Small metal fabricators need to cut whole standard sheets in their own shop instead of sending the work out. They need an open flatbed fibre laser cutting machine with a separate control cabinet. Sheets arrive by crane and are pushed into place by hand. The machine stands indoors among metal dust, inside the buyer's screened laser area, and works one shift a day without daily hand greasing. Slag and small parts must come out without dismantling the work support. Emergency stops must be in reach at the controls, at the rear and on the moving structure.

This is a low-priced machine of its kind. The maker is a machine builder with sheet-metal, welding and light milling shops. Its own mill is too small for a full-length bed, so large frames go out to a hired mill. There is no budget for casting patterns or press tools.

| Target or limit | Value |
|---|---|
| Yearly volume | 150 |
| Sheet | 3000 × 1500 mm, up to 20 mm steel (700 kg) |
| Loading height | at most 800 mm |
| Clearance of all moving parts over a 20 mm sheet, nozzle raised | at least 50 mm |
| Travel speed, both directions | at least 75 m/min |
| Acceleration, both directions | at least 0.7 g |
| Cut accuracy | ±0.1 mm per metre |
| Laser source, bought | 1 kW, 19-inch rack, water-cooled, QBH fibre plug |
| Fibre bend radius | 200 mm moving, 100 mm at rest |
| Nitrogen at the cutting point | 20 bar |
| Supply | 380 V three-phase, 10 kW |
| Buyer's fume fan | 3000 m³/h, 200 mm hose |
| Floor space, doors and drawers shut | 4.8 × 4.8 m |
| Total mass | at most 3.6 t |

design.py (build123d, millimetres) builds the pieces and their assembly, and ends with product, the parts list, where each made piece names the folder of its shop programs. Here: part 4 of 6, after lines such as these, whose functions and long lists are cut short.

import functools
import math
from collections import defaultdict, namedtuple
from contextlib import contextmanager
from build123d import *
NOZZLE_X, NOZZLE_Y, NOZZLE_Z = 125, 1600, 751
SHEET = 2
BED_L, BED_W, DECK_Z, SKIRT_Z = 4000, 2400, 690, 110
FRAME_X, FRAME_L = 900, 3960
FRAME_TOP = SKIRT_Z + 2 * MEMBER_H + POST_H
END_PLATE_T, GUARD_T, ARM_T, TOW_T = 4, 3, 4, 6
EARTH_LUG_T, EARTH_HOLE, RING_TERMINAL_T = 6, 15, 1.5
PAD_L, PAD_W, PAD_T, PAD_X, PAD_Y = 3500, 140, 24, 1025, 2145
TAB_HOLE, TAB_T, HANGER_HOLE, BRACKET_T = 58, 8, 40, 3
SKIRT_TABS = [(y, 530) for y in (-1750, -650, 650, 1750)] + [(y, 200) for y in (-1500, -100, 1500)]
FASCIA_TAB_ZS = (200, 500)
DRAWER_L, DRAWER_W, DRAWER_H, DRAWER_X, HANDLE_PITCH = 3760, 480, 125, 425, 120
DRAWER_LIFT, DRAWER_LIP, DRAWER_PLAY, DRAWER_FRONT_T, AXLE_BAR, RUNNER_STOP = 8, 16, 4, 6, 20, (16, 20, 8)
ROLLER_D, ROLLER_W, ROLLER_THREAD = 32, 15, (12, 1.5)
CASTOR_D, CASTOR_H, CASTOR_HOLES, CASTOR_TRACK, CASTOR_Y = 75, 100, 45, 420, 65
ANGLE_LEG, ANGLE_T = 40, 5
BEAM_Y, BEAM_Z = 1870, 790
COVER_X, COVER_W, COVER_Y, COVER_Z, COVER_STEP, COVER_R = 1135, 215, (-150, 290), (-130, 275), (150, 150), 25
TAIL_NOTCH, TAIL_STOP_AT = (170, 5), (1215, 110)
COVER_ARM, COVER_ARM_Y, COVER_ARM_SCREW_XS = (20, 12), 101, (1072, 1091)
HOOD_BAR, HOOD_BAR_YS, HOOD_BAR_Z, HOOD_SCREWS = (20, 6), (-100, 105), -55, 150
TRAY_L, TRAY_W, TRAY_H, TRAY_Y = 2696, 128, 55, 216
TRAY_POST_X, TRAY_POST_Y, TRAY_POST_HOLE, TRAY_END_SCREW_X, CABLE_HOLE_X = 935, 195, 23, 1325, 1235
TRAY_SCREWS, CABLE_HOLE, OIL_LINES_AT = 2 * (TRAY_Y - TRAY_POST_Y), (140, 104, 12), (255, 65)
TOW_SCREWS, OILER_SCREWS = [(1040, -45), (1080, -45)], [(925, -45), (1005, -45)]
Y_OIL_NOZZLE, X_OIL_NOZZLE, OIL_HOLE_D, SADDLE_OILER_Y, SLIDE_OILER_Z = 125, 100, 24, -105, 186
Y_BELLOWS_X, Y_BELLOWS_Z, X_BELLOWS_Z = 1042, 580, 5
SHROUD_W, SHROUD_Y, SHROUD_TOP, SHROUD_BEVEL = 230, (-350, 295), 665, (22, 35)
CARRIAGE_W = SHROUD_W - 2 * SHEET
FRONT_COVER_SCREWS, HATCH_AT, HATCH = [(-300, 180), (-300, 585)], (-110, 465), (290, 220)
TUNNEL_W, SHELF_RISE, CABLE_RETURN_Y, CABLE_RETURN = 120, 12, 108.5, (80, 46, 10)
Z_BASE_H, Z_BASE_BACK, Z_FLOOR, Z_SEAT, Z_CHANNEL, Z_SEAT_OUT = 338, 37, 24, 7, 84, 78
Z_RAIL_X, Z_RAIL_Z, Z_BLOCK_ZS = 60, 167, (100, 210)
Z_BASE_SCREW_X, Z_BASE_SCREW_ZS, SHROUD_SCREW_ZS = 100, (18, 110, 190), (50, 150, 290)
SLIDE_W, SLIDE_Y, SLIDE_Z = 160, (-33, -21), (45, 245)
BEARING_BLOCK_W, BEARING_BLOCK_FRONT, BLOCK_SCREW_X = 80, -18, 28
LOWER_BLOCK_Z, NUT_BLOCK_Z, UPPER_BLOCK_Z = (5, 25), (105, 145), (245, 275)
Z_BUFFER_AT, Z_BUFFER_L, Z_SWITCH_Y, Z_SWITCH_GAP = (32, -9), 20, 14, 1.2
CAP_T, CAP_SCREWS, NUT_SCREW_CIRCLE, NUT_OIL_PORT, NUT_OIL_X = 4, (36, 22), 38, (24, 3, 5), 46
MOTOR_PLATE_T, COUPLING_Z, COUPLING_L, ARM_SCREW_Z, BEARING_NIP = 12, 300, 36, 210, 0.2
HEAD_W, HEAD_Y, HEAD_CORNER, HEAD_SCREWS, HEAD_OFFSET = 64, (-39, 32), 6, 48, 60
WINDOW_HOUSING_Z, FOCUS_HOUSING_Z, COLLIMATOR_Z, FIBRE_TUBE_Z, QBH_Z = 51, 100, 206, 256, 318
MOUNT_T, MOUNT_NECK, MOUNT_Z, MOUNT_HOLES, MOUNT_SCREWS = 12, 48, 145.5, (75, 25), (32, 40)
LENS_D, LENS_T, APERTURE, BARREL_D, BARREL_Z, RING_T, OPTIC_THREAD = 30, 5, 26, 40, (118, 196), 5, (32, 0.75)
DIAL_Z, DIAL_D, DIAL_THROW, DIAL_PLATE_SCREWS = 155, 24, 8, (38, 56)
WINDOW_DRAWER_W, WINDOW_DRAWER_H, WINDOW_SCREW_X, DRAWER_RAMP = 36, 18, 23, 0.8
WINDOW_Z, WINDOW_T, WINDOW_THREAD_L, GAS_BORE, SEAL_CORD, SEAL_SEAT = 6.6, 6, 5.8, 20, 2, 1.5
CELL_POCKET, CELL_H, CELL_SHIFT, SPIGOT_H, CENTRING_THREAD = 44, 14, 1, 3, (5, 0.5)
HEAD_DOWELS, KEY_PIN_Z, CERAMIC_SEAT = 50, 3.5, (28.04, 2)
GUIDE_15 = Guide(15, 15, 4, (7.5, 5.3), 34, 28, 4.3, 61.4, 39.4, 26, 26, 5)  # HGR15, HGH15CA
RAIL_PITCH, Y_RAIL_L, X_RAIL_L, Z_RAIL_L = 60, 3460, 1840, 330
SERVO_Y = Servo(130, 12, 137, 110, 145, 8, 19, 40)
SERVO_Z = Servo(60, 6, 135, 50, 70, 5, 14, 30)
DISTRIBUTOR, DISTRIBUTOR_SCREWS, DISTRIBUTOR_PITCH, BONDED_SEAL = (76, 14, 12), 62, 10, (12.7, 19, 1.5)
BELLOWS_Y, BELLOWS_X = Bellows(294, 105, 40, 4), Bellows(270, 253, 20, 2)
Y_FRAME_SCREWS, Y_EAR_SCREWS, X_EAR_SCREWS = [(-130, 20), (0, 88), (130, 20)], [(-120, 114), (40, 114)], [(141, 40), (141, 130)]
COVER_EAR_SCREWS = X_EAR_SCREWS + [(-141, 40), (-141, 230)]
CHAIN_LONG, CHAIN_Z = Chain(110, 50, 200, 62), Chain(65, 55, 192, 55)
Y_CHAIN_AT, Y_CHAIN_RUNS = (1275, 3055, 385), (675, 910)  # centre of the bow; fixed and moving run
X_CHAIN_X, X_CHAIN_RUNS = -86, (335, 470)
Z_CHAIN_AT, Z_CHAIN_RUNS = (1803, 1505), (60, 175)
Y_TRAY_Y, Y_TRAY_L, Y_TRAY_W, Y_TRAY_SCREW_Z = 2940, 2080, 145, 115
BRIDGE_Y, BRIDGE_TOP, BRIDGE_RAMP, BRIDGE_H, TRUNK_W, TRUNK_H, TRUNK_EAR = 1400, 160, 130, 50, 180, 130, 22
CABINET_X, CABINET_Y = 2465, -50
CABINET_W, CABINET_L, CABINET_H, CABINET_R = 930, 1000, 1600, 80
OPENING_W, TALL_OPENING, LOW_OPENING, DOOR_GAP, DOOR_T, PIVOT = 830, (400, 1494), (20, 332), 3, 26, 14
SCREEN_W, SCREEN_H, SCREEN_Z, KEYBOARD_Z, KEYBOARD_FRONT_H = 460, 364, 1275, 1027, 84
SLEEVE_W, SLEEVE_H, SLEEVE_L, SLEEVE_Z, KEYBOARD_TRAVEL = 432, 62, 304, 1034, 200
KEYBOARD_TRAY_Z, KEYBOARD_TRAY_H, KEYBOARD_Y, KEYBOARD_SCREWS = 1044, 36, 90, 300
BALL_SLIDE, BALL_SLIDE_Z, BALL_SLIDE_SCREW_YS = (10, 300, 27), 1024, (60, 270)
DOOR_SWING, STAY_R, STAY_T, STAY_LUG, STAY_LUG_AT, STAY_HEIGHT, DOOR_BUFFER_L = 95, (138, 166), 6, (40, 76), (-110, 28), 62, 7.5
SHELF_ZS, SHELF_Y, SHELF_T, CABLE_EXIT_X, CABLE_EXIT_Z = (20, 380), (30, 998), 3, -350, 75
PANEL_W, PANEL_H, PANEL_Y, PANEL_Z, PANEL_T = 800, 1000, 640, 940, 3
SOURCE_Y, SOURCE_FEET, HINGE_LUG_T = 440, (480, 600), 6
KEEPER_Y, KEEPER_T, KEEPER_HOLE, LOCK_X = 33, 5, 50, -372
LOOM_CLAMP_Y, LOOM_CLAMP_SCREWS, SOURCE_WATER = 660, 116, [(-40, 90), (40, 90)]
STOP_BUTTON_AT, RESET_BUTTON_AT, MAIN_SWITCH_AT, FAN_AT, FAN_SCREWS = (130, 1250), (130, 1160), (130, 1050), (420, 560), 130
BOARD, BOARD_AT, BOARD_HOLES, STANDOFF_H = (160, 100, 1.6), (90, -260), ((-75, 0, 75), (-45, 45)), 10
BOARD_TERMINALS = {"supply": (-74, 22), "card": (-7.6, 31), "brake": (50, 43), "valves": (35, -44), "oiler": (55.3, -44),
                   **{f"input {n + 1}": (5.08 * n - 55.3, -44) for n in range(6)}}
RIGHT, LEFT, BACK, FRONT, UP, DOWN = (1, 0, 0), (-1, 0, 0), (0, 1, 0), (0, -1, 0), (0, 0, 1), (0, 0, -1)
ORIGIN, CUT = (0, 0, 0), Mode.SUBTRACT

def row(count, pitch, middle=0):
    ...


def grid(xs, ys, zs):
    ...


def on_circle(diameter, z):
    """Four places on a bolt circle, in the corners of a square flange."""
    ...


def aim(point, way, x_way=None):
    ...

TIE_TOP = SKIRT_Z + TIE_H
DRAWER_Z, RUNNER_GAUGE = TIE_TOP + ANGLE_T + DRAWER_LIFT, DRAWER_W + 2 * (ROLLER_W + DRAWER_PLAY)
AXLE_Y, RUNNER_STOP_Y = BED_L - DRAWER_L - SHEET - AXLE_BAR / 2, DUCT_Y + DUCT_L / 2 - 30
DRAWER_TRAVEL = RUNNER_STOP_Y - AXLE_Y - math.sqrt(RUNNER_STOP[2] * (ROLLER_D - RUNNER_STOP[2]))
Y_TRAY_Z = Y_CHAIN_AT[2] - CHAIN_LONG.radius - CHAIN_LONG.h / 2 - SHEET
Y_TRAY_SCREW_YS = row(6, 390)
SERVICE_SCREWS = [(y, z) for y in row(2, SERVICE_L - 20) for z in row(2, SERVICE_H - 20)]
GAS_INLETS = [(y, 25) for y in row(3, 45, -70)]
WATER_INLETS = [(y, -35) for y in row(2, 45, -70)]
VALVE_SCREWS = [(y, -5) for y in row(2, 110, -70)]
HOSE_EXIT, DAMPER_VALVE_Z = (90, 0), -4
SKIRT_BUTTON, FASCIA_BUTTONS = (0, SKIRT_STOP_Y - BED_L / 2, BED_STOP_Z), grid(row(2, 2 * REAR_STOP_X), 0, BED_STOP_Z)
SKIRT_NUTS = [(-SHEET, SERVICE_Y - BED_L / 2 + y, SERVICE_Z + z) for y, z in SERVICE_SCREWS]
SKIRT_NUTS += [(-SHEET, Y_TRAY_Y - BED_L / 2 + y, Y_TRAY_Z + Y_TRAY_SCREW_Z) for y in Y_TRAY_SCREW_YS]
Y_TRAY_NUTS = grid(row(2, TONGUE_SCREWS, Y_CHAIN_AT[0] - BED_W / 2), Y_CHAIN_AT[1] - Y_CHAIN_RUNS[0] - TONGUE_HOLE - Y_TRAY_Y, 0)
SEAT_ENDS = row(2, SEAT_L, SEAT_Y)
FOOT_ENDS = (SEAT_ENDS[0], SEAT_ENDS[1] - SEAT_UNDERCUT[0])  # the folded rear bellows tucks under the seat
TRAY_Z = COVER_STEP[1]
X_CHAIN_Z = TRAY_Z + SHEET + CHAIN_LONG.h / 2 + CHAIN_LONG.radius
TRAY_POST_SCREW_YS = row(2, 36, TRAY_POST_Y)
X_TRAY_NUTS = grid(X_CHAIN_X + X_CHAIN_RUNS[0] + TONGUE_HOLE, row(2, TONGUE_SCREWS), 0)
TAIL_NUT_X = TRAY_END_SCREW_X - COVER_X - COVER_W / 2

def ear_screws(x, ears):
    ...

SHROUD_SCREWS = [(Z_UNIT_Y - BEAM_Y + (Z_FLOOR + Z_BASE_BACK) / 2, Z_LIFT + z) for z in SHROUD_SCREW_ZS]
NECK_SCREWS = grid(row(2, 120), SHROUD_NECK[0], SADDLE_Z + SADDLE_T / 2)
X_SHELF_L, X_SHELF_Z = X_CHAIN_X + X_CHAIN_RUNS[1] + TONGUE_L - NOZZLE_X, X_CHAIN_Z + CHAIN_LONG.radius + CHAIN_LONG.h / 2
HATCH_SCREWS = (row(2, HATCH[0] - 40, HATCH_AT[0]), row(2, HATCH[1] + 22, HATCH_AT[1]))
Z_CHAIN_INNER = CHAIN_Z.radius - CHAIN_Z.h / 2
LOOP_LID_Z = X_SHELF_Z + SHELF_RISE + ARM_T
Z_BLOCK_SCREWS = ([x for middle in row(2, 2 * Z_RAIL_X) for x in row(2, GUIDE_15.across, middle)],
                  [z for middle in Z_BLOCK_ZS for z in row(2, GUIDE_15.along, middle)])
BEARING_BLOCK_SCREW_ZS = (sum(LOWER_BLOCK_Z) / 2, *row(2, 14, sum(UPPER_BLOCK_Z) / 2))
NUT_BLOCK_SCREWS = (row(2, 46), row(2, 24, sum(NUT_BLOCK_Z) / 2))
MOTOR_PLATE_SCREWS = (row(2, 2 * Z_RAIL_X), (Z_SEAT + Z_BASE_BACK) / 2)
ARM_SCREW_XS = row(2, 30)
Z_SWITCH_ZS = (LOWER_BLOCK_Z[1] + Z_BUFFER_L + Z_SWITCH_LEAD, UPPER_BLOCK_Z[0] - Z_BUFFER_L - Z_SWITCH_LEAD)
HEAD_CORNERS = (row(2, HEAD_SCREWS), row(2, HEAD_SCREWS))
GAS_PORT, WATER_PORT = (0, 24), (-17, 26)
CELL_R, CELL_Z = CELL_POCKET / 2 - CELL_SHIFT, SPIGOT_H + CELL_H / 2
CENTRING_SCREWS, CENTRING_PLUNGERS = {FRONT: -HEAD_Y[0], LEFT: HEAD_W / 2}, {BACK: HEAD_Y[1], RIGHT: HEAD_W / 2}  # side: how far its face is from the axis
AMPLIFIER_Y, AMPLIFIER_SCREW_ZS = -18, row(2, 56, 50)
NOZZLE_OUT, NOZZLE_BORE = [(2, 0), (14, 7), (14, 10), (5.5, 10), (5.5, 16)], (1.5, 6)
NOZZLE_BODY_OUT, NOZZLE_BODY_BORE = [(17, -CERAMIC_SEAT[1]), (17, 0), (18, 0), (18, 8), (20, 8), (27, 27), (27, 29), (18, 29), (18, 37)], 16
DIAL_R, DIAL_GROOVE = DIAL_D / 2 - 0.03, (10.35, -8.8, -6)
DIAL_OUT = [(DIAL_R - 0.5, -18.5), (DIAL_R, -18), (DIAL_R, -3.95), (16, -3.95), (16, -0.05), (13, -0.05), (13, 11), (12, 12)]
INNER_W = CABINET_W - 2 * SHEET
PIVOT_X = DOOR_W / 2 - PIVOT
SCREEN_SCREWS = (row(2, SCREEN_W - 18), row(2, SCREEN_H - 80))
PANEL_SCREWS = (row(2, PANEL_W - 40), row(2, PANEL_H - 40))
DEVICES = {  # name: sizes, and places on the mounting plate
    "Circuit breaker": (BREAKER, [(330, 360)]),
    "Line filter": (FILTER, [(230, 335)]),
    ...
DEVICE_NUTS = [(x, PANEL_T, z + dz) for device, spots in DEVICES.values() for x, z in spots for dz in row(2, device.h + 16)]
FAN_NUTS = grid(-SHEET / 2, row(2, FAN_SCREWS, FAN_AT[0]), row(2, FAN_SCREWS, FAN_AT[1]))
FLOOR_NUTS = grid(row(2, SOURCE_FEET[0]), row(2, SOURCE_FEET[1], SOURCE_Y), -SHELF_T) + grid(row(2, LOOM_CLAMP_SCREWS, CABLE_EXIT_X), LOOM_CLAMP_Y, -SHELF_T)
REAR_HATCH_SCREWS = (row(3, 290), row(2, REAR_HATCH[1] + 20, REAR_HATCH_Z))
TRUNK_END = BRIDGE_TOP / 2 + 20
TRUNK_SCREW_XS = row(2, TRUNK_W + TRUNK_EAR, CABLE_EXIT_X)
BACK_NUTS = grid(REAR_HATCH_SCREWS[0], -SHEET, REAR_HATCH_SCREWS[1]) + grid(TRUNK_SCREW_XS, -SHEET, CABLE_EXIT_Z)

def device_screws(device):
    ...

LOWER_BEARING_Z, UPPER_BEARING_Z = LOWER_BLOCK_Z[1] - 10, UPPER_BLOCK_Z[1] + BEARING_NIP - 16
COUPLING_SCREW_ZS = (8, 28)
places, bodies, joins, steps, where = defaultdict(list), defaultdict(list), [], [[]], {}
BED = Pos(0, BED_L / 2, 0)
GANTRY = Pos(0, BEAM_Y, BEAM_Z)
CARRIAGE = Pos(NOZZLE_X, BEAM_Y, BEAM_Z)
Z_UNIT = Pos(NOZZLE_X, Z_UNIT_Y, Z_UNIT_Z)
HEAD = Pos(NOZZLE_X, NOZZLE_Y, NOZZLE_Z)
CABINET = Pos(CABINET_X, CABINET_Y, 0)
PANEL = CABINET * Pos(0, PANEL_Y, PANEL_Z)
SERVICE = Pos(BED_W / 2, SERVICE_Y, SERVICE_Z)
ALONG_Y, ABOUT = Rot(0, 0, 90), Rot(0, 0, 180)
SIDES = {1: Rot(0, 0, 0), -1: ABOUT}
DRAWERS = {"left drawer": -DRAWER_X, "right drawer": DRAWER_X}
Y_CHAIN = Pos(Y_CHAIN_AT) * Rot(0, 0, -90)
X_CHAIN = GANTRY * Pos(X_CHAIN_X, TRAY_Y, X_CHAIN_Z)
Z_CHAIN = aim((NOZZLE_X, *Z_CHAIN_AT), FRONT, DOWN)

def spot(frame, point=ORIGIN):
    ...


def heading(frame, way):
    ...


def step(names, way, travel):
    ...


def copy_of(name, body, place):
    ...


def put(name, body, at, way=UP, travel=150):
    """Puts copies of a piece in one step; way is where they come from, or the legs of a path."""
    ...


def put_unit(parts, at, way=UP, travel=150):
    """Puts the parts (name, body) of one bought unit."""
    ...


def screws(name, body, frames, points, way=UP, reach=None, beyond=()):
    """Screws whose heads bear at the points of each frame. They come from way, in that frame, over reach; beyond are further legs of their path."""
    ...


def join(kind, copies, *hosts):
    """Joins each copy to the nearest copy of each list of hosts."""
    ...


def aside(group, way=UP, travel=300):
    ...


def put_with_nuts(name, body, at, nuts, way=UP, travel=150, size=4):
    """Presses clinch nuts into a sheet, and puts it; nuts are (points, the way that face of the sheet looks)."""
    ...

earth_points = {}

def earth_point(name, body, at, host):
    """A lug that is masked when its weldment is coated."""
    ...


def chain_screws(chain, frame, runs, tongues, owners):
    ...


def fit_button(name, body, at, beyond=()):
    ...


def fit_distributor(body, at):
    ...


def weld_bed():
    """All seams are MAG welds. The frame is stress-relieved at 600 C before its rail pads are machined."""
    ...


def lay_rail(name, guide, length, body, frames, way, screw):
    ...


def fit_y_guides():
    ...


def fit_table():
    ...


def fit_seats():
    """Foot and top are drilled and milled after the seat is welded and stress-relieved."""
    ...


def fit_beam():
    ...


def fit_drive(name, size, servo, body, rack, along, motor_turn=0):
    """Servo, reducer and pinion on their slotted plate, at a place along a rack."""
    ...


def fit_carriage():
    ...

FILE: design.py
def fit_z_unit():
    def level(z):
        return Z_UNIT * Pos(0, 0, z)

    (x, y), cap_z, motor_z = Z_BUFFER_AT, UPPER_BLOCK_Z[1] + BEARING_NIP, Z_BASE_H + MOTOR_PLATE_T
    with aside("Z unit", FRONT):
        put("Z base", "carriage", Z_UNIT)
        lay_rail("Z rail", GUIDE_15, Z_RAIL_L, "carriage", [Z_UNIT * aim((side * Z_RAIL_X, Z_SEAT, Z_RAIL_Z), FRONT, UP) for side in SIDES], FRONT, "Cap screw M4x20")
        put("Z guide block", "slide", [Z_UNIT * aim((side * Z_RAIL_X, Z_SEAT, z), FRONT, way) for side in SIDES for z, way in zip(Z_BLOCK_ZS, (UP, DOWN))], UP, 300)
        with aside("ball screw", FRONT, 80):
            step([copy_of("Ball screw", "Z screw", Z_UNIT), copy_of("Ball nut", "slide", level(NUT_BLOCK_Z[1]))], UP, 0)
            put("Nut block", "slide", level(NUT_BLOCK_Z[0]), DOWN)
            screws("Cap screw M5x20", "slide", level(NUT_BLOCK_Z[1]), on_circle(NUT_SCREW_CIRCLE, 10))
            radial = put_unit([("Lower bearing inner ring", "Z screw"), ("Lower bearing outer ring", "carriage")], level(LOWER_BEARING_Z), DOWN, 30)
            join("press", radial[:1], ["Ball screw-1"])
            join("press", radial[1:], put("Lower bearing block", "carriage", level(LOWER_BLOCK_Z[0]), DOWN, 40))
            put("Upper bearing block", "carriage", level(UPPER_BLOCK_Z[0]))
            for z in (UPPER_BEARING_Z, UPPER_BEARING_Z + 8):
                put_unit([("Thrust bearing inner ring", "Z screw"), ("Thrust bearing outer ring", "carriage")], level(z), UP, 80)
            screws("Cap screw M4x12", "carriage", put("Bearing cap", "carriage", level(cap_z), UP, 60), grid(row(2, CAP_SCREWS[0]), row(2, CAP_SCREWS[1]), CAP_T))
            put("Bearing nut", "Z screw", level(cap_z), UP, 60)
            for z, way in ((LOWER_BLOCK_Z[1], UP), (UPPER_BLOCK_Z[0], DOWN)):
                screws("Z buffer", "carriage", Z_UNIT, grid((-x, x), y, z), way)
        screws("Cap screw M5x16", "carriage", Z_UNIT, grid(row(2, 2 * BLOCK_SCREW_X), Z_BASE_BACK - 6, BEARING_BLOCK_SCREW_ZS), BACK)
        screws("Z limit switch", "carriage", Z_UNIT, grid(-BEARING_BLOCK_W / 2 - Z_SWITCH_GAP, Z_SWITCH_Y, Z_SWITCH_ZS), LEFT, 80)
        screws("Thin nut M8", "carriage", Z_UNIT, grid(-Z_SEAT_OUT, Z_SWITCH_Y, Z_SWITCH_ZS), LEFT, 40)
        coupling = put("Coupling", "Z screw", level(COUPLING_Z), UP, 60)
        screws("Cap screw M6x25", "carriage", put("Z motor plate", "carriage", level(Z_BASE_H), UP, 40), grid(*MOTOR_PLATE_SCREWS, MOTOR_PLATE_T))
        step([copy_of("Z servo", "carriage", level(motor_z)), copy_of("Z servo rotor", "Z screw", level(motor_z) * ABOUT)], UP, 60)
        screws("Cap screw M5x16", "carriage", level(motor_z), on_circle(SERVO_Z.circle, SERVO_Z.flange_t))
        screws("Set screw M5x8", "Z screw", coupling, [(0, -7 - shaft / 2, z) for shaft, z in zip((10, SERVO_Z.shaft), COUPLING_SCREW_ZS)], FRONT)
        put("Z slide", "slide", Z_UNIT, FRONT, 40)
        screws("Cap screw M4x12", "slide", Z_UNIT, grid(Z_BLOCK_SCREWS[0], SLIDE_Y[0] + 4.2, Z_BLOCK_SCREWS[1]), FRONT)
        screws("Cap screw M5x16", "slide", Z_UNIT, grid(NUT_BLOCK_SCREWS[0], SLIDE_Y[0] + 6, NUT_BLOCK_SCREWS[1]), FRONT)
        screws("Cap screw M5x12", "slide", put("Z chain arm", "slide", Z_UNIT, FRONT, 40), grid(ARM_SCREW_XS, SLIDE_Y[0] - ARM_T, ARM_SCREW_Z), FRONT)
        fit_distributor("slide", Z_UNIT * aim((0, SLIDE_Y[0], SLIDE_OILER_Z), FRONT, LEFT))
    screws("Cap screw M6x25", "carriage", Z_UNIT, grid(row(2, 2 * Z_BASE_SCREW_X), Z_FLOOR, Z_BASE_SCREW_ZS), FRONT)


DIAL = HEAD * aim((0, HEAD_Y[0], DIAL_Z), FRONT, RIGHT)


def fit_head():
    def level(z):
        return HEAD * Pos(0, 0, z)

    drawer_z, cell_z, mount = FOCUS_HOUSING_Z - WINDOW_DRAWER_H, COLLIMATOR_Z + SPIGOT_H, HEAD * Pos(0, HEAD_OFFSET, MOUNT_Z)
    with aside("cutting head", FRONT):
        housing = put("Focus housing", "slide", level(FOCUS_HOUSING_Z))
        with aside("lens barrel", UP, 110):
            put("Lens barrel", "lens", level(BARREL_Z[0]))
            put("Focus lens", "lens", level(BARREL_Z[0] + RING_T + 1 + LENS_T) * Rot(180, 0, 0), DOWN, 30)  # its convex face toward the collimator
            put("Lens ring", "lens", level(BARREL_Z[0] + 1), DOWN, 30)
        with aside("focus dial", FRONT, 50):
            dial = put("Focus dial", "dial", DIAL)
            join("press", put("Dowel 4x10", "dial", DIAL * Pos(DIAL_THROW, 0, DIAL_OUT[0][1] - 4.5), BACK, 20), dial)
            put("Dial O-ring", "dial", DIAL * Pos(0, 0, sum(DIAL_GROOVE[1:]) / 2), BACK, 30)
        screws("Cap screw M3x8", "slide", put("Dial plate", "slide", DIAL, FRONT, 30), grid(row(2, DIAL_PLATE_SCREWS[0]), row(2, DIAL_PLATE_SCREWS[1]), SHEET))
        join("press", screws("Dowel 4x10", "slide", housing, grid(row(2, HEAD_DOWELS), 0, 5), DOWN), housing)
        put("Spigot ring", "slide", level(COLLIMATOR_Z), UP, 30)
        with aside("lens cell", UP, 30):
            put("Lens cell", "slide", level(cell_z))
            put("Collimator lens", "slide", level(cell_z + RING_T + 1), DOWN, 30)
            put("Lens ring", "slide", level(cell_z + 1), DOWN, 30)
        collimator = put("Collimator housing", "slide", level(COLLIMATOR_Z), UP, 40)
        screws("Cap screw M4x40", "slide", HEAD, grid(*HEAD_CORNERS, FIBRE_TUBE_Z - 19))
        for side in CENTRING_SCREWS:
            put("Centring screw", "slide", level(COLLIMATOR_Z + CELL_Z) * aim(Vector(side) * CELL_R, side), side, 30)
        for side in CENTRING_PLUNGERS:
            put_unit([("Plunger body", "slide"), ("Plunger pin", "slide")], level(COLLIMATOR_Z + CELL_Z) * aim(Vector(side) * CELL_R, side), side, 30)
        put("Fibre tube", "slide", level(FIBRE_TUBE_Z), UP, 30)
        put("QBH socket", "slide", level(QBH_Z), UP, 30)
        with aside("window housing", DOWN, 30):
            lower = put("Window housing", "slide", level(WINDOW_HOUSING_Z))
            join("press", screws("Dowel 3x14", "slide", HEAD, [(WINDOW_SCREW_X, HEAD_Y[0] + 7, drawer_z + KEY_PIN_Z)], FRONT), lower)
            put("Gas seal", "slide", level(drawer_z - SEAL_SEAT / 2), UP, 30)
        screws("Cap screw M4x40", "slide", lower, grid(*HEAD_CORNERS, 18), DOWN)
        with aside("window drawer", FRONT, 80):
            drawer = put("Window drawer", "slide", level(drawer_z))
            put("Gas seal", "slide", level(drawer_z + WINDOW_Z - SEAL_SEAT / 2), UP, 20)
            put("Protective window", "slide", level(drawer_z + WINDOW_Z), UP, 20)
            put("Lens ring", "slide", level(drawer_z + WINDOW_Z + WINDOW_T + RING_T) * Rot(180, 0, 0), UP, 20)
        screws("Cap screw M3x12", "slide", drawer, grid(row(2, 2 * WINDOW_SCREW_X), HEAD_Y[0] - 6, WINDOW_DRAWER_H / 2), FRONT)
        nozzle_body_z, ceramic_z = WINDOW_HOUSING_Z - NOZZLE_BODY_OUT[-2][1], NOZZLE_OUT[-2][1]
        for name, z in (("Nozzle body seal", WINDOW_HOUSING_Z + SEAL_SEAT / 2), ("Nozzle body", nozzle_body_z), ("Gas seal", nozzle_body_z + SEAL_SEAT / 2),
                        ("Ceramic ring", ceramic_z), ("Lock ring", ceramic_z + 4), ("Nozzle", 0)):
            put(name, "slide", level(z), DOWN, 30)
        screws("Head fitting", "slide", lower, [(-HEAD_W / 2, *GAS_PORT)], LEFT)
        for side in SIDES:
            screws("Head fitting", "slide", collimator, [(side * HEAD_W / 2, *WATER_PORT)], (side, 0, 0))
        screws("Cap screw M4x30", "slide", put("Head mount", "slide", mount, BACK, 30), grid(row(2, MOUNT_SCREWS[0]), -6, row(2, MOUNT_SCREWS[1])), BACK)
    screws("Cap screw M5x16", "slide", mount, grid(row(2, MOUNT_HOLES[0]), -5, row(3, MOUNT_HOLES[1])), FRONT, 140)
    put("Gap amplifier", "slide", level(FOCUS_HOUSING_Z) * Pos(HEAD_W / 2, AMPLIFIER_Y, sum(AMPLIFIER_SCREW_ZS) / 2), RIGHT, 30)
    screws("Cap screw M3x8", "slide", housing, grid(HEAD_W / 2 + 2, AMPLIFIER_Y, AMPLIFIER_SCREW_ZS), RIGHT)


def fit_skirts():
    for end in (-1, 1):
        y = end * (FRAME_L - BELLOWS_Y.frame_t) / 2
        put("Bed bellows frame", "bed", [BED * Pos(side * Y_BELLOWS_X, y, Y_BELLOWS_Z) for side in SIDES])
        heads = [(side * Y_BELLOWS_X + x, end * (FRAME_L / 2 + END_PLATE_T), Y_BELLOWS_Z + z) for side in SIDES for x, z in Y_FRAME_SCREWS]
        screws("Button screw M4x8", "bed", BED, heads, (0, end, 0))
    panels = [(f"{hand} skirt", BED * turn * Pos(BED_W / 2, 0, 0), RIGHT, [Pos(-SHEET, y, z) for y, z in SKIRT_TABS]) for hand, turn in zip(("Right", "Left"), SIDES.values())]
    fascia_hangers = [Pos(side * (FRAME_X - TAB_HOLE), SHEET, z) * Rot(0, 0, -90) for side in SIDES for z in FASCIA_TAB_ZS]
    panels += [(f"{hand} fascia", BED * turn * Pos(0, -BED_L / 2, 0), FRONT, fascia_hangers) for hand, turn in zip(("Front", "Rear"), SIDES.values())]
    buttons = {"Right skirt": [SKIRT_BUTTON], "Rear fascia": FASCIA_BUTTONS}
    for name, at, out, hangers in panels:
        with aside(name.lower(), heading(at, out)):
            panel = put(name, "bed", at)
            if name == "Right skirt":
                join("press", screws("Clinch nut M4", "bed", at, SKIRT_NUTS, LEFT), panel)
            hung = join("weld", put("Skirt hanger", "bed", [at * hanger for hanger in hangers], [-v for v in heading(at, out)], 250), panel)  # plug welds
            if out == RIGHT:
                join("weld", put("Skirt ledge", "bed", at * aim((-SHEET, 0, FRAME_TOP), LEFT, FRONT), heading(at, LEFT)), panel)
            for point in buttons.get(name, []):
                fit_button("Stop button", "bed", at * aim(point, out))
        inside = [tuple(-200 * v for v in heading(at, out)), (0, 0, 500)] if out == FRONT else ()
        screws("Cap screw M6x12", "bed", hung, [(-HANGER_HOLE, 0, BRACKET_T)], beyond=inside)

    with aside("service panel", RIGHT, 200):
        put("Service panel", "bed", SERVICE)
        put("Gas valves", "bed", SERVICE, LEFT, 30)
        screws("Cap screw M4x12", "bed", SERVICE, [(PANEL_T, y, z) for y, z in VALVE_SCREWS], RIGHT)
        screws("Bonded seal", "bed", SERVICE, [(0, y, z) for y, z in GAS_INLETS], RIGHT)
        screws("Bulkhead fitting", "bed", SERVICE, [(BONDED_SEAL[2], y, z) for y, z in GAS_INLETS] + [(PANEL_T, y, z) for y, z in WATER_INLETS], RIGHT)
        screws("Thin nut M12", "bed", SERVICE, [(0, y, z) for y, z in WATER_INLETS], LEFT)
        put("Hose grommet", "bed", SERVICE * aim((0, *HOSE_EXIT), RIGHT), RIGHT, 30)
    screws("Button screw M4x8", "bed", SERVICE, [(PANEL_T, y, z) for y, z in SERVICE_SCREWS], RIGHT)
    tray = put_with_nuts("Y chain tray", "bed", Pos(BED_W / 2, Y_TRAY_Y, Y_TRAY_Z), [(Y_TRAY_NUTS, DOWN)], RIGHT)
    screws("Button screw M4x6", "bed", tray, grid(SHEET, Y_TRAY_SCREW_YS, Y_TRAY_SCREW_Z), RIGHT)


def fit_drawers():
    """Each rolls on two track rollers in its runners, and on two castors on the floor"""
    for body, x in DRAWERS.items():
        at, axle = Pos(x, BED_L, DRAWER_Z), Pos(x, AXLE_Y, TIE_TOP + ANGLE_T + ROLLER_D / 2)
        with aside(body, [(0, DRAWER_TRAVEL - 5, 0), (0, 0, RUNNER_STOP[2] + 2), (0, 200, 0)]):
            pan = put("Scrap pan", body, at)
            far_half = join("weld", put("Scrap pan", body, at * Pos(0, -DRAWER_L / 2, 0), FRONT), pan)
            ends = join("weld", put("Scrap pan end", body, at * Pos(0, -DRAWER_L, 0), FRONT) + put("Scrap pan front", body, at, BACK), pan + far_half)
            join("weld", put("Axle bar", body, axle, FRONT), ends)
            handle = put("Handle", body, at * Pos(0, DRAWER_FRONT_T, DRAWER_H / 2), BACK, 40)
            screws("Cap screw M6x16", body, handle, grid(row(2, HANDLE_PITCH), -DRAWER_FRONT_T, 0), FRONT)
            for n, side in enumerate(SIDES, 1):
                out = (side, 0, 0)
                put_unit([("Roller stud", body), ("Roller ring", f"{body} roller {n}")], axle * aim((side * DRAWER_W / 2, 0, 0), out), out, 40)
                castor = put_unit([("Castor fork", body), ("Castor wheel", f"{body} castor {n}")], Pos(x + side * CASTOR_TRACK / 2, BED_L + CASTOR_Y, CASTOR_H), DOWN, 40)
                screws("Button screw M6x8", body, castor[0], grid(row(2, CASTOR_HOLES), row(2, CASTOR_HOLES), -2.5), DOWN)


def fit_end_covers():
    rear = SEAT_ENDS[1]
    put("Tow arm", "gantry", Pos(Y_CHAIN_AT[0], BEAM_Y + rear, Y_CHAIN_AT[2] + CHAIN_LONG.radius + CHAIN_LONG.h / 2), BACK)
    put("Oiler", "gantry", GANTRY * Pos(sum(x for x, _ in OILER_SCREWS) / 2, rear, OILER_SCREWS[0][1]), BACK)
    screws("Cap screw M6x12", "gantry", GANTRY, [(x, rear + TOW_T, z) for x, z in TOW_SCREWS] + [(x, rear + 4, z) for x, z in OILER_SCREWS], BACK)
    put("Cable drag chain Y", "bed", Y_CHAIN, BACK, 2000)
    chain_screws(CHAIN_LONG, Y_CHAIN, Y_CHAIN_RUNS, (1, 1), ("bed", "gantry"))

    for (side, turn), hand in zip(SIDES.items(), ("Right", "Left")):
        middle, inward = GANTRY * Pos(side * (COVER_X + COVER_W / 2), 0, 0), (-side, 0, 0)
        inner_at = middle * Pos(side * (SHEET - COVER_W) / 2, 0, 0)
        bars = [middle * Pos(0, y, COVER_Z[1] - SHEET) for y in HOOD_BAR_YS] + [middle * aim((0, COVER_Y[0] + SHEET, HOOD_BAR_Z), FRONT, RIGHT)]
        with aside(f"{hand.lower()} end cover", UP, 500):  # TIG, ground flush
            outer = put("Cover outer wall", "gantry", middle * Pos(side * (COVER_W - SHEET) / 2, 0, 0))
            tail = put_with_nuts(f"{hand} cover tail", "gantry", middle, [([(side * TAIL_NUT_X, TRAY_Y, TRAY_Z - SHEET)], DOWN)], inward, 250)
            arms = put("Cover arm", "gantry", [GANTRY * Pos(side * COVER_X, y, COVER_ARM[1] / 2) * turn for y in row(2, 2 * COVER_ARM_Y)], inward, 300)
            between = tail + arms + put("Hood bar", "gantry", bars, inward, 300)
            inner = put_with_nuts("Cover inner wall", "gantry", inner_at, [(ear_screws(side * SHEET / 2, COVER_EAR_SCREWS), (side, 0, 0))], inward)
            join("weld", between, outer, inner)
            put("Oil line grommet", "gantry", inner_at * aim((-SHEET / 2, *OIL_LINES_AT), RIGHT), inward, 30)
            fit_button("Stop button", "gantry", GANTRY * aim((side * TAIL_STOP_AT[0], COVER_Y[1], TAIL_STOP_AT[1]), BACK), [(0, 0, -300)])
        screws("Cap screw M6x20", "gantry", arms, grid([x - COVER_X for x in COVER_ARM_SCREW_XS], 0, COVER_ARM[1] / 2))
        put(f"{hand} cover hood", "gantry", middle, [(0, -25, 0), (0, 0, 500)])
        screws("Button screw M4x8", "gantry", bars, grid(row(2, HOOD_SCREWS), 0, SHEET))

    posts = put("Tray post", "gantry", [GANTRY * Pos(side * TRAY_POST_X, TRAY_POST_Y, 0) * turn for side, turn in SIDES.items()], UP, 300)
    screws("Cap screw M5x12", "gantry", posts, grid(-TRAY_POST_HOLE, [y - TRAY_POST_Y for y in TRAY_POST_SCREW_YS], ARM_T))
    at = GANTRY * Pos(0, TRAY_Y, TRAY_Z)
    with aside("X chain tray", BACK):
        left = put("X chain tray", "gantry", at * ABOUT)
        right = join("weld", put_with_nuts("X chain tray", "gantry", at, [(X_TRAY_NUTS, DOWN)], RIGHT), left)
        for side, half in zip(SIDES, (right, left)):
            join("weld", put("Tray end", "gantry", at * Pos(side * (TRAY_L + SHEET) / 2, 0, 0)), half)
    heads = grid(row(2, 2 * (TRAY_POST_X + TRAY_POST_HOLE)), row(2, TRAY_SCREWS, TRAY_POST_Y), TRAY_Z + SHEET) + grid(row(2, 2 * TRAY_END_SCREW_X), TRAY_Y, TRAY_Z + SHEET)
    screws("Button screw M4x6", "gantry", GANTRY, heads)
    put("Tray grommet", "gantry", at * Pos(CABLE_HOLE_X, 0, -SHEET), UP, 80)


def fit_shroud():
    with aside("shroud", UP, 700):  # TIG, ground flush
        neck, walls = put("Shroud neck", "carriage", CARRIAGE), []
        for side, hand in zip(SIDES, ("Right", "Left")):
            nuts = ear_screws(-side * SHEET / 2, X_EAR_SCREWS) + grid(-SHEET / 2, *HATCH_SCREWS) * (side > 0)
            walls.append(put_with_nuts(f"{hand} shroud side", "carriage", CARRIAGE * Pos(side * (SHROUD_W - SHEET) / 2, 0, 0), [(nuts, (-side, 0, 0))], (side, 0, 0)))
        roof = put("Shroud roof", "carriage", CARRIAGE * Pos(0, 0, SHROUD_TOP))
        join("weld", put("Z chain anchor", "carriage", Pos(NOZZLE_X, Z_CHAIN_AT[0] + Z_CHAIN_INNER, BEAM_Z + SHROUD_TOP - SHEET), BACK, 300), roof)
        arm = put("X chain arm", "carriage", CARRIAGE * Pos(0, TRAY_Y, X_SHELF_Z), DOWN, 600)
        join("weld", neck + roof + arm + put("Shroud back", "carriage", CARRIAGE * Pos(0, SHROUD_Y[1], SHROUD_TOP), BACK), *walls)
        guard = join("weld", put("Loop guard", "carriage", CARRIAGE, RIGHT, 300), walls[0])
        join("weld", put("Loop lid", "carriage", CARRIAGE * Pos(0, 0, LOOP_LID_Z)), guard, arm)
        put("Shroud grommet", "carriage", CARRIAGE * aim((CARRIAGE_W / 2, CABLE_RETURN_Y, X_CHAIN_Z + CHAIN_LONG.radius), RIGHT, BACK), [(20, 0, 0), (0, 0, -600)])
    screws("Button screw M4x10", "carriage", CARRIAGE, NECK_SCREWS, BACK)
    put("Cable drag chain X", "gantry", X_CHAIN, [(-450, 0, 0), (0, 0, 500)])
    chain_screws(CHAIN_LONG, X_CHAIN, X_CHAIN_RUNS, (1, 1), ("gantry", "carriage"))
    put("Cable drag chain Z", "carriage", Z_CHAIN, UP, 200)
    chain_screws(CHAIN_Z, Z_CHAIN, Z_CHAIN_RUNS, (-1, -1), ("carriage", "slide"))
    nuts = [([(side * (CARRIAGE_W / 2 - SHEET), y, z) for y, z in FRONT_COVER_SCREWS], (-side, 0, 0)) for side in SIDES]
    put_with_nuts("Shroud front", "carriage", CARRIAGE, nuts, FRONT)
    screws("Button screw M4x6", "carriage", put("Shroud hatch", "carriage", CARRIAGE * Pos(SHROUD_W / 2, 0, 0), RIGHT), grid(SHEET, *HATCH_SCREWS), RIGHT)
    for side in SIDES:
        screws("Button screw M4x10", "carriage", CARRIAGE, [(side * SHROUD_W / 2, *SHROUD_SCREWS[2])], (side, 0, 0))
        screws("Button screw M4x6", "carriage", CARRIAGE, [(side * SHROUD_W / 2, y, z) for y, z in FRONT_COVER_SCREWS], (side, 0, 0))


Y_BELLOWS_SPANS = (((BED_L - FRAME_L) / 2 + BELLOWS_Y.frame_t, BEAM_Y + FOOT_ENDS[0] - BELLOWS_Y.frame_t),
                   (BEAM_Y + FOOT_ENDS[1] + BELLOWS_Y.frame_t, (BED_L + FRAME_L) / 2 - BELLOWS_Y.frame_t))
X_BELLOWS_SPANS = ((BELLOWS_X.frame_t - COVER_X, NOZZLE_X - SHROUD_W / 2 - BELLOWS_X.frame_t),
                   (NOZZLE_X + SHROUD_W / 2 + BELLOWS_X.frame_t, COVER_X - BELLOWS_X.frame_t))
FRONT_BELLOWS_L, REAR_BELLOWS_L, LEFT_BELLOWS_L, RIGHT_BELLOWS_L = (end - start for start, end in Y_BELLOWS_SPANS + X_BELLOWS_SPANS)


def fit_bellows():
    """The stiff end folds are bonded to their frames. A fold closes to 3: the rear pair to 148, in the 192 that the gantry leaves."""
    t = BELLOWS_Y.frame_t
    for end, y, hand, (start, _) in zip((-1, 1), FOOT_ENDS, ("front", "rear"), Y_BELLOWS_SPANS):
        frames = put("Seat bellows frame", "gantry", [Pos(side * Y_BELLOWS_X, BEAM_Y + y + end * t / 2, Y_BELLOWS_Z) * turn for side, turn in SIDES.items()], [(0, end * 200, 0), (0, 0, 200)])
        heads = [(side * (Y_BELLOWS_X + x), BEAM_Y + y + end * t, Y_BELLOWS_Z + z) for side in SIDES for x, z in Y_EAR_SCREWS]
        screws("Button screw M4x10", "gantry", Pos(ORIGIN), heads, (0, end, 0))
        folds = put(f"Folded bellows {hand}", "bed", [Pos(side * Y_BELLOWS_X, start, Y_BELLOWS_Z) for side in SIDES])
        steps[-1][-1] = {"put": folds, "in_place": "opened"}  # they go in folded up and are drawn out
        join("glue", folds, frames, [f"Bed bellows frame-{n + end}" for n in (2, 3)])
    t = BELLOWS_X.frame_t
    for hand, span, owners in zip(("left", "right"), X_BELLOWS_SPANS, (("gantry", "carriage"), ("carriage", "gantry"))):
        frames = []
        for x, inward, body in zip(span, (1, -1), owners):
            name, ears = ("Cover bellows frame", COVER_EAR_SCREWS) if body == "gantry" else ("Shroud bellows frame", X_EAR_SCREWS)
            frames.append(put(name, body, GANTRY * Pos(x - inward * t / 2, 0, X_BELLOWS_Z), [(inward * 300, 0, 0), (0, 0, 700)]))
            screws("Button screw M4x6", body, GANTRY, ear_screws(x, ears), (inward, 0, 0))
            if body == "carriage":
                screws("Button screw M4x12", body, GANTRY, [(x, y, z) for y, z in SHROUD_SCREWS[:2]], (inward, 0, 0))
        folds = join("glue", put(f"Folded bellows {hand}", "gantry", GANTRY * Pos(span[0], 0, X_BELLOWS_Z) * Rot(0, 0, -90)), *frames)
        steps[-1][-1] = {"put": folds, "in_place": "opened"}


DOORS = {"tall door": TALL_OPENING, "low door": LOW_OPENING}
STAY_LUGS = {body: CABINET * Pos(PIVOT_X + STAY_LUG_AT[0], PIVOT + STAY_LUG_AT[1], z) * Rot(0, turn, 0)
             for body, z, turn in zip(DOORS, (SHELF_ZS[1], SHELF_ZS[1] - SHELF_T), (0, 180))}


@contextmanager
def door_aside(body):
    """A door is hung open, so that its stay hooks in behind the lug."""
    with aside(body, [(-60, 0, 0), (0, -300, 0)]):
        yield
    steps[-1][-1]["turn"] = {"at": spot(CABINET, (PIVOT_X, PIVOT, 0)), "axis": UP, "angle": DOOR_SWING - 5}


def fit_out_door(body):
    at = CABINET * Pos(0, 0, sum(DOORS[body]) / 2)
    pan = put(body.capitalize(), body, at)
    earth_point(body, body, at * Pos(PIVOT_X - 70, SHEET, 0), pan)
    join("weld", put("Door stay", body, CABINET * Pos(PIVOT_X, PIVOT, spot(STAY_LUGS[body], (0, 0, STAY_HEIGHT))[2]), BACK), pan)
    lock = at * aim((LOCK_X, 0, 0), FRONT, UP)  # unlocked; a quarter turn takes the cam behind its keeper
    put_unit([("Lock case", body), ("Lock spindle", f"{body} lock")], lock, FRONT, 50)
    screws("Thin nut M16", body, at, [(LOCK_X, SHEET, 0)], BACK, 50)
    screws("Button screw M4x8", f"{body} lock", put("Lock cam", f"{body} lock", lock * Pos(0, 0, -KEEPER_Y - KEEPER_T), BACK, 20), [(0, 0, -4)], DOWN)
    return pan


def fit_keyboard():
    body, slides = "keyboard drawer", [CABINET * Pos(0, SHEET, BALL_SLIDE_Z) * Rot(0, turn, 0) * Pos(-SLEEVE_W / 2, 0, 0) for turn in (0, 180)]
    with aside(body, FRONT, SLEEVE_L + 20):
        tray = put("Keyboard tray", body, CABINET * Pos(0, 0, KEYBOARD_TRAY_Z))
        join("weld", put("Keyboard front", body, CABINET * Pos(0, 0, KEYBOARD_Z), FRONT), tray)
        screws("Button screw M4x8", body, put("Keyboard", body, CABINET * Pos(0, KEYBOARD_Y, KEYBOARD_TRAY_Z)), grid(row(2, KEYBOARD_SCREWS), 0, -SHEET), DOWN)
        for at in slides:
            put_unit([("Slide channel", "tall door"), ("Slide runner", body)], at, heading(at, LEFT), 40)
        screws("Button screw M4x6", body, slides, grid(BALL_SLIDE[0] + SHEET, BALL_SLIDE_SCREW_YS, 0), RIGHT)
    screws("Button screw M4x6", "tall door", slides, grid(-SHEET, BALL_SLIDE_SCREW_YS, 0), LEFT)

def build_cabinet():
    wall_x, right, rear = (CABINET_W - SHEET) / 2, CABINET * Pos(CABINET_W / 2, 0, 0), CABINET * Pos(0, CABINET_L, 0)
    with aside("cabinet", RIGHT):
        left_wall = put("Cabinet left wall", "bed", CABINET * Pos(-wall_x, 0, 0))
        between = put_with_nuts("Cabinet shelf", "bed", CABINET * Pos(0, 0, SHELF_ZS[0]), [(FLOOR_NUTS, DOWN)], RIGHT, 1000, size=5)
        between += put("Cabinet shelf", "bed", CABINET * Pos(0, 0, SHELF_ZS[1]), RIGHT, 1000)
        earth_point("cabinet", "bed", CABINET * aim((200, 300, SHELF_ZS[1]), FRONT, RIGHT), between[1:])
        stay_lugs = join("weld", put("Stay lug", "bed", list(STAY_LUGS.values()), BACK), between[1:])
        between += put("Cabinet bar", "bed", [PANEL * Pos(0, PANEL_T, z - ANGLE_LEG / 2) for z in PANEL_SCREWS[1]], RIGHT, 1000)
        keepers = join("weld", put("Door keeper", "bed", [CABINET * aim((-INNER_W / 2, KEEPER_Y, sum(opening) / 2), BACK, LEFT) for opening in DOORS.values()], FRONT), left_wall)
        right_wall = put_with_nuts("Cabinet right wall", "bed", CABINET * Pos(wall_x, 0, 0), [(FAN_NUTS, LEFT)], RIGHT)
        roof = put("Cabinet roof", "bed", CABINET * Pos(0, 0, TALL_OPENING[1]))
        front = put("Cabinet front", "bed", CABINET, FRONT)
        lug_zs = [z for low, high in DOORS.values() for z in (low + DOOR_GAP - 1.6, high - DOOR_GAP + 1.8 + HINGE_LUG_T)]
        lugs = put("Hinge lug", "bed", [CABINET * Pos(PIVOT_X, PIVOT, z) for z in sorted(lug_zs)], BACK, 3)
        join("weld", lugs[:3], front)
        join("weld", lugs[3:], roof)
        back = put_with_nuts("Cabinet back", "bed", rear, [(BACK_NUTS, FRONT)], BACK)
        join("weld", between + roof + front + back, left_wall, right_wall)

    screws("Door buffer", "bed", keepers, [(-KEEPER_HOLE, 0, 0)], DOWN)
    screws("Door buffer", "bed", stay_lugs, [(0, 0, STAY_HEIGHT)], BACK, beyond=[(-60, 0, 0), (0, -200, 0)])
    screws("Water bulkhead", "bed", CABINET, [(x, CABINET_L, z) for x, z in SOURCE_WATER], BACK)
    screws("Ring nut", "bed", CABINET, [(x, CABINET_L - SHEET, z) for x, z in SOURCE_WATER], FRONT, CABINET_L + 20)
    clamp = put("Loom clamp", "bed", CABINET * Pos(CABLE_EXIT_X, LOOM_CLAMP_Y, SHELF_ZS[0]), [(40, 0, 0), (0, -900, 0)])
    screws("Button screw M5x10", "bed", clamp, grid(row(2, LOOM_CLAMP_SCREWS), 0, 4), UP, 250, [(0, -900, 0)])
    with aside("mounting plate", [(0, -200, 0), (10, 0, 25), (0, -600, 0)]):
        plate = put("Mounting plate", "bed", PANEL)
        join("press", screws("Clinch nut M4", "bed", PANEL, DEVICE_NUTS, BACK, 6), plate)  # clinched
        for name, (device, spots) in DEVICES.items():
            screws("Button screw M4x8", "bed", put(name, "bed", [PANEL * Pos(x, 0, z) for x, z in spots], FRONT, 200), [(x, -3, z) for x, _, z in device_screws(device)], FRONT)
        board = PANEL * aim((BOARD_AT[0], -STANDOFF_H, BOARD_AT[1]), FRONT, RIGHT)
        screws("Standoff", "bed", board, grid(*BOARD_HOLES, -STANDOFF_H))
        screws("Cap screw M3x8", "bed", put("Terminal board", "bed", board, FRONT, 200), grid(*BOARD_HOLES, BOARD[2]))
    screws("Button screw M5x8", "bed", PANEL, grid(PANEL_SCREWS[0], 0, PANEL_SCREWS[1]), FRONT)
    source = put("Laser source", "bed", CABINET * Pos(0, SOURCE_Y, SHELF_ZS[0]), FRONT, 900)
    screws("Button screw M5x10", "bed", source, grid(row(2, SOURCE_FEET[0]), row(2, SOURCE_FEET[1]), 4), UP, 250, [(0, -900, 0)])
    for name, (y, z) in (("Stop button", STOP_BUTTON_AT), ("Reset button", RESET_BUTTON_AT), ("Main switch", MAIN_SWITCH_AT)):
        fit_button(name, "bed", right * aim((0, y, z), RIGHT))
    screws("Button screw M4x8", "bed", put("Filter fan", "bed", right * aim((0, *FAN_AT), RIGHT, UP), RIGHT, 60), grid(row(2, FAN_SCREWS), row(2, FAN_SCREWS), 4))
    put("Cable grommet", "bed", CABINET * aim((CABLE_EXIT_X, CABINET_L, CABLE_EXIT_Z), FRONT), BACK, 30)
    put("Shelf grommet", "bed", [CABINET * Pos(x, SOURCE_Y, SHELF_ZS[1] - SHELF_T) for x in row(2, 2 * CABLE_EXIT_X)], [(0, 0, 100), (0, -600, 0)])
    put("Mains gland", "bed", CABINET * aim((-CABLE_EXIT_X, CABINET_L, CABLE_EXIT_Z), BACK), BACK, 30)
    put("Gland nut", "bed", CABINET * aim((-CABLE_EXIT_X, CABINET_L - SHEET, CABLE_EXIT_Z), FRONT), FRONT, 30)

    with door_aside("low door"):
        fit_out_door("low door")
    with door_aside("tall door"):
        pan = fit_out_door("tall door")
        join("weld", put("Keyboard sleeve", "tall door", CABINET * Pos(0, SHEET, SLEEVE_Z), BACK), pan)
        screen = put_unit([("Monitor", "tall door"), ("Monitor glass", "tall door")], CABINET * Pos(0, 0, SCREEN_Z), FRONT, 80)
        join("glue", screen[1:], screen[:1])
        screws("Button screw M4x8", "tall door", screen[0], grid(SCREEN_SCREWS[0], SHEET, SCREEN_SCREWS[1]), BACK)
        fit_keyboard()
    through_hatch = [(-60, 40, -30), (0, CABINET_L, 0)]
    for low, high in DOORS.values():
        put("Pivot washer", "bed", CABINET * Pos(PIVOT_X, PIVOT, low + DOOR_GAP - 1.6), FRONT, 40)
        screws("Pivot screw", "bed", CABINET, [(PIVOT_X, PIVOT, low + DOOR_GAP - 1.6)])
        screws("Pivot screw", "bed", CABINET, [(PIVOT_X, PIVOT, high - DOOR_GAP + 1.8)], DOWN, beyond=through_hatch * (high < SHELF_ZS[1]))
    screws("Button screw M4x8", "bed", put("Rear hatch", "bed", rear, BACK), grid(REAR_HATCH_SCREWS[0], SHEET, REAR_HATCH_SCREWS[1]), BACK)


def lay_cable_bridge():
    at = Pos(CABINET_X + CABLE_EXIT_X, BRIDGE_Y, 0)
    with aside("cable bridge", [(0, 10, 0), (100, 0, 0), (0, 0, 2000)]):
        bridge = put("Cable bridge", "bed", at)
        trunk = join("weld", put("Cable trunk", "bed", at * Pos(0, -TRUNK_END, 0), FRONT), bridge)
        join("weld", put("Trunk cap", "bed", at * Pos(0, -TRUNK_END, 0)), trunk)
        ears = join("weld", put("Trunk ear", "bed", [CABINET * Pos(x, CABINET_L, CABLE_EXIT_Z) for x in TRUNK_SCREW_XS]), trunk)
    screws("Button screw M4x8", "bed", ears, [(0, GUARD_T, 0)], BACK)


def assemble():
    """Every screw on gantry, carriage and slide, and each door pivot, goes in with medium thread locker."""
    weld_bed()
    fit_y_guides()
    fit_skirts()
    fit_drawers()
    fit_seats()
    fit_drive("right Y", "Y", SERVO_Y, "gantry", "Y rack-1", PAD_Y - BEAM_Y)
    fit_drive("left Y", "Y", SERVO_Y, "gantry", "Y rack-2", BEAM_Y - PAD_Y)
    fit_table()
    fit_beam()
    fit_carriage()
    fit_z_unit()
    fit_head()
    fit_end_covers()
    fit_shroud()
    fit_bellows()
    build_cabinet()
    lay_cable_bridge()


# ---------------------------------------------------------------- Cables and hoses

LANE = 11  # the leads lie in a loom of 6 by 3 lanes
FIBRE_LANE, GAS_LANE, WATER_LANES, SENSOR_LANE, OIL_LANE = (-1.5, -1), (-0.5, 0), ((-2.5, 1), (-0.5, 1)), (-2.5, 0), (2.5, -1)
FIBRE_R = 100  # its least radius at rest; in the chains it takes the outer lane
POWER, ENCODER, SIGNAL, THIN, MAINS, EARTH = (9, "orange plastic"), (7, "green plastic"), (5, "grey plastic"), (3, "black rubber"), (18, "black rubber"), (5, "yellow plastic")
FIBRE, GAS, WATER, AIR, OIL = (9, "yellow plastic"), (6, "black plastic"), (6, "blue plastic"), (4, "copper"), (4, "white plastic")
FEEDER, COOLANT, COAXIAL = (14, "black rubber"), (14, "blue plastic"), (2, "black rubber")
WIRING_Y = PANEL_Y - 230


def on(body, *points, frame=Pos(ORIGIN)):
    """Corners of a cable's way: (body, point, length that its bend takes to each side)."""
    return [(body, Vector(spot(frame, point)), 36) for point in points]


def eased(way, ease):
    return [(body, point, ease) for body, point, _ in way]


def cable(kind, *ways):
    """Goes straight from corner to corner, and rounds each one."""
    corners = [corner for way in ways for corner in way]
    legs = [b[1] - a[1] for a, b in zip(corners, corners[1:])]
    wanted = [0, *(ease for _, _, ease in corners[1:-1]), 0]
    shares = [min(1, leg.length / (a + b)) for leg, a, b in zip(legs, wanted, wanted[1:])]
    through = [(*corners[0][:2], legs[0])]
    for i, (body, point, ease) in enumerate(corners[1:-1]):
        ease *= min(shares[i:i + 2])
        through += [(body, point - legs[i].normalized() * ease, legs[i]), (body, point + legs[i + 1].normalized() * ease, legs[i + 1])]
    through.append((*corners[-1][:2], legs[-1]))
    through = [a for a, b in zip(through, through[1:]) if (a[1] - b[1]).length > 2] + through[-1:]
    return {"d": kind[0], "finish": kind[1], "through": [[body, [round(v, 1) for v in point], [round(v, 3) for v in leg.normalized()]] for body, point, leg in through]}


def loom(lane, across, *stations):
    """One lane (across, over) of a bundle; a station is (body, point, length of its bend, twist on the way there)."""
    ways = [(Vector(b[1]) - Vector(a[1])).normalized() for a, b in zip(stations, stations[1:])]
    offset, corners = (Vector(across) * lane[0] + Vector(across).cross(ways[0]) * lane[1]) * LANE, []
    for (body, point, ease, *twist), before, after in zip(stations, ways[:1] + ways, ways + ways[-1:]):
        offset, mitre = offset.rotate(Axis(ORIGIN, before), sum(twist)), (before + after).normalized()
        further = -offset.dot(mitre) / before.dot(mitre)
        corners.append((body, Vector(point) + offset + before * further, ease + further))
        offset -= mitre * 2 * offset.dot(mitre)
    return corners


def over_floor(lane):
    x, y, low = CABINET_X + CABLE_EXIT_X, CABINET_Y + CABINET_L, 1.5 * LANE
    return loom(lane, RIGHT, ("bed", (x, CABINET_Y + SOURCE_Y, SHELF_ZS[1] + 50), 30), ("bed", (x, CABINET_Y + SOURCE_Y, CABLE_EXIT_Z), 100),
                ("bed", (x, y - 60, CABLE_EXIT_Z), 45), ("bed", (x, y + 100, CABLE_EXIT_Z), 50), ("bed", (x, y + 250, low), 50),
                ("bed", (x, BRIDGE_Y, low), 120), ("bed", (Y_CHAIN_AT[0], BRIDGE_Y, low), 100), ("bed", (Y_CHAIN_AT[0], BRIDGE_Y + 150, low), 0))[:-1]


def through_y_chain(lane):
    (x, bow, z), r = Y_CHAIN_AT, CHAIN_LONG.radius
    start, riser = Y_TRAY_Y - Y_TRAY_L / 2, BEAM_Y + 160
    return loom(lane, RIGHT, ("bed", (x, start - 350, 1.5 * LANE), 0), ("bed", (x, start - 280, 1.5 * LANE), 50), ("bed", (x, start - 50, z - r), 50), ("bed", (x, start + 150, z - r), 50),
                ("bed", (x, bow + r, z - r), r), ("bed", (x, bow + r, z + r), r), ("gantry", (x, riser, z + r), 70), ("gantry", (x, riser, z + r + 110), 20))[1:]


def through_x_chain(lane):
    y, z, r = BEAM_Y + TRAY_Y, BEAM_Z + X_CHAIN_Z, CHAIN_LONG.radius
    x, turn, back = Y_CHAIN_AT[0], X_CHAIN_X + X_CHAIN_RUNS[1] + 60, BEAM_Y + CABLE_RETURN_Y
    return loom(lane, RIGHT, ("gantry", (x, BEAM_Y + 160, 650), 0), ("gantry", (x, BEAM_Y + 160, 720), 20), ("gantry", (x, y - 28, 800), 20, 45),
                ("gantry", (x, y, 880), 20, 45), ("gantry", (x, y, z - r), 55), ("gantry", (X_CHAIN_X - r, y, z - r), r), ("gantry", (X_CHAIN_X - r, y, z + r), r),
                ("carriage", (turn, y, z + r), 55), ("carriage", (turn, back, z + r), 55), ("carriage", (NOZZLE_X + SHROUD_W / 2 - 15, back, z + r), 5))[1:]


def through_z_chain(lane):
    (y, z), r = Z_CHAIN_AT, CHAIN_Z.radius
    return loom(lane, RIGHT, ("carriage", (NOZZLE_X, y + r, z - r), 0), ("carriage", (NOZZLE_X, y + r, z + r), r),
                ("carriage", (NOZZLE_X, y - r, z + r), r), ("slide", (NOZZLE_X, y - r, z - Z_CHAIN_RUNS[1] - 40), 20))[1:]


def beside(corner, **moved):
    """A corner in line with another one."""
    body, point, _ = corner
    return on(body, tuple(moved.get(axis, v) for axis, v in zip("xyz", point)))


def lead_out(body, copy, point, way, length):
    """The last two corners of a cable that ends at a point of a copy, which faces that way."""
    return on(body, tuple(Vector(point) + Vector(way) * length), point, frame=where[copy])


def terminal(copy, pole, edge=-1, layer=0):
    """From a pole on the upper (1) or lower (-1) edge of a device to a layer of the wiring in front of it."""
    if copy.startswith("Terminal board"):
        x, y, z = spot(where[copy], (*BOARD_TERMINALS[pole], BOARD[2]))
    else:
        device = DEVICES[copy.rpartition("-")[0]][0]
        x, y, z = spot(where[copy], (row(device.poles, (device.w - 4) / device.poles)[pole], 12 - device.depth, edge * (device.h - 14) / 2))
    return on("bed", (x, y, z), (x, CABINET_Y + WIRING_Y - 10 * layer, z))


def square(start, end):
    """Joins two ways in the cabinet by a level and an upright run."""
    a, b = start[-1][1], end[0][1]
    return start + on("bed", (b.X, a.Y, a.Z)) * (min(abs(a.X - b.X), abs(a.Z - b.Z)) > 75) + end


def to_earth(name, way):
    """The last two corners of a lead that ends at the ring terminal of an earth point."""
    body, at = earth_points[name]
    return on(body, *(tuple(Vector(0, EARTH_HOLE, 3) + Vector(way) * reach) for reach in (70, 6)), frame=at)
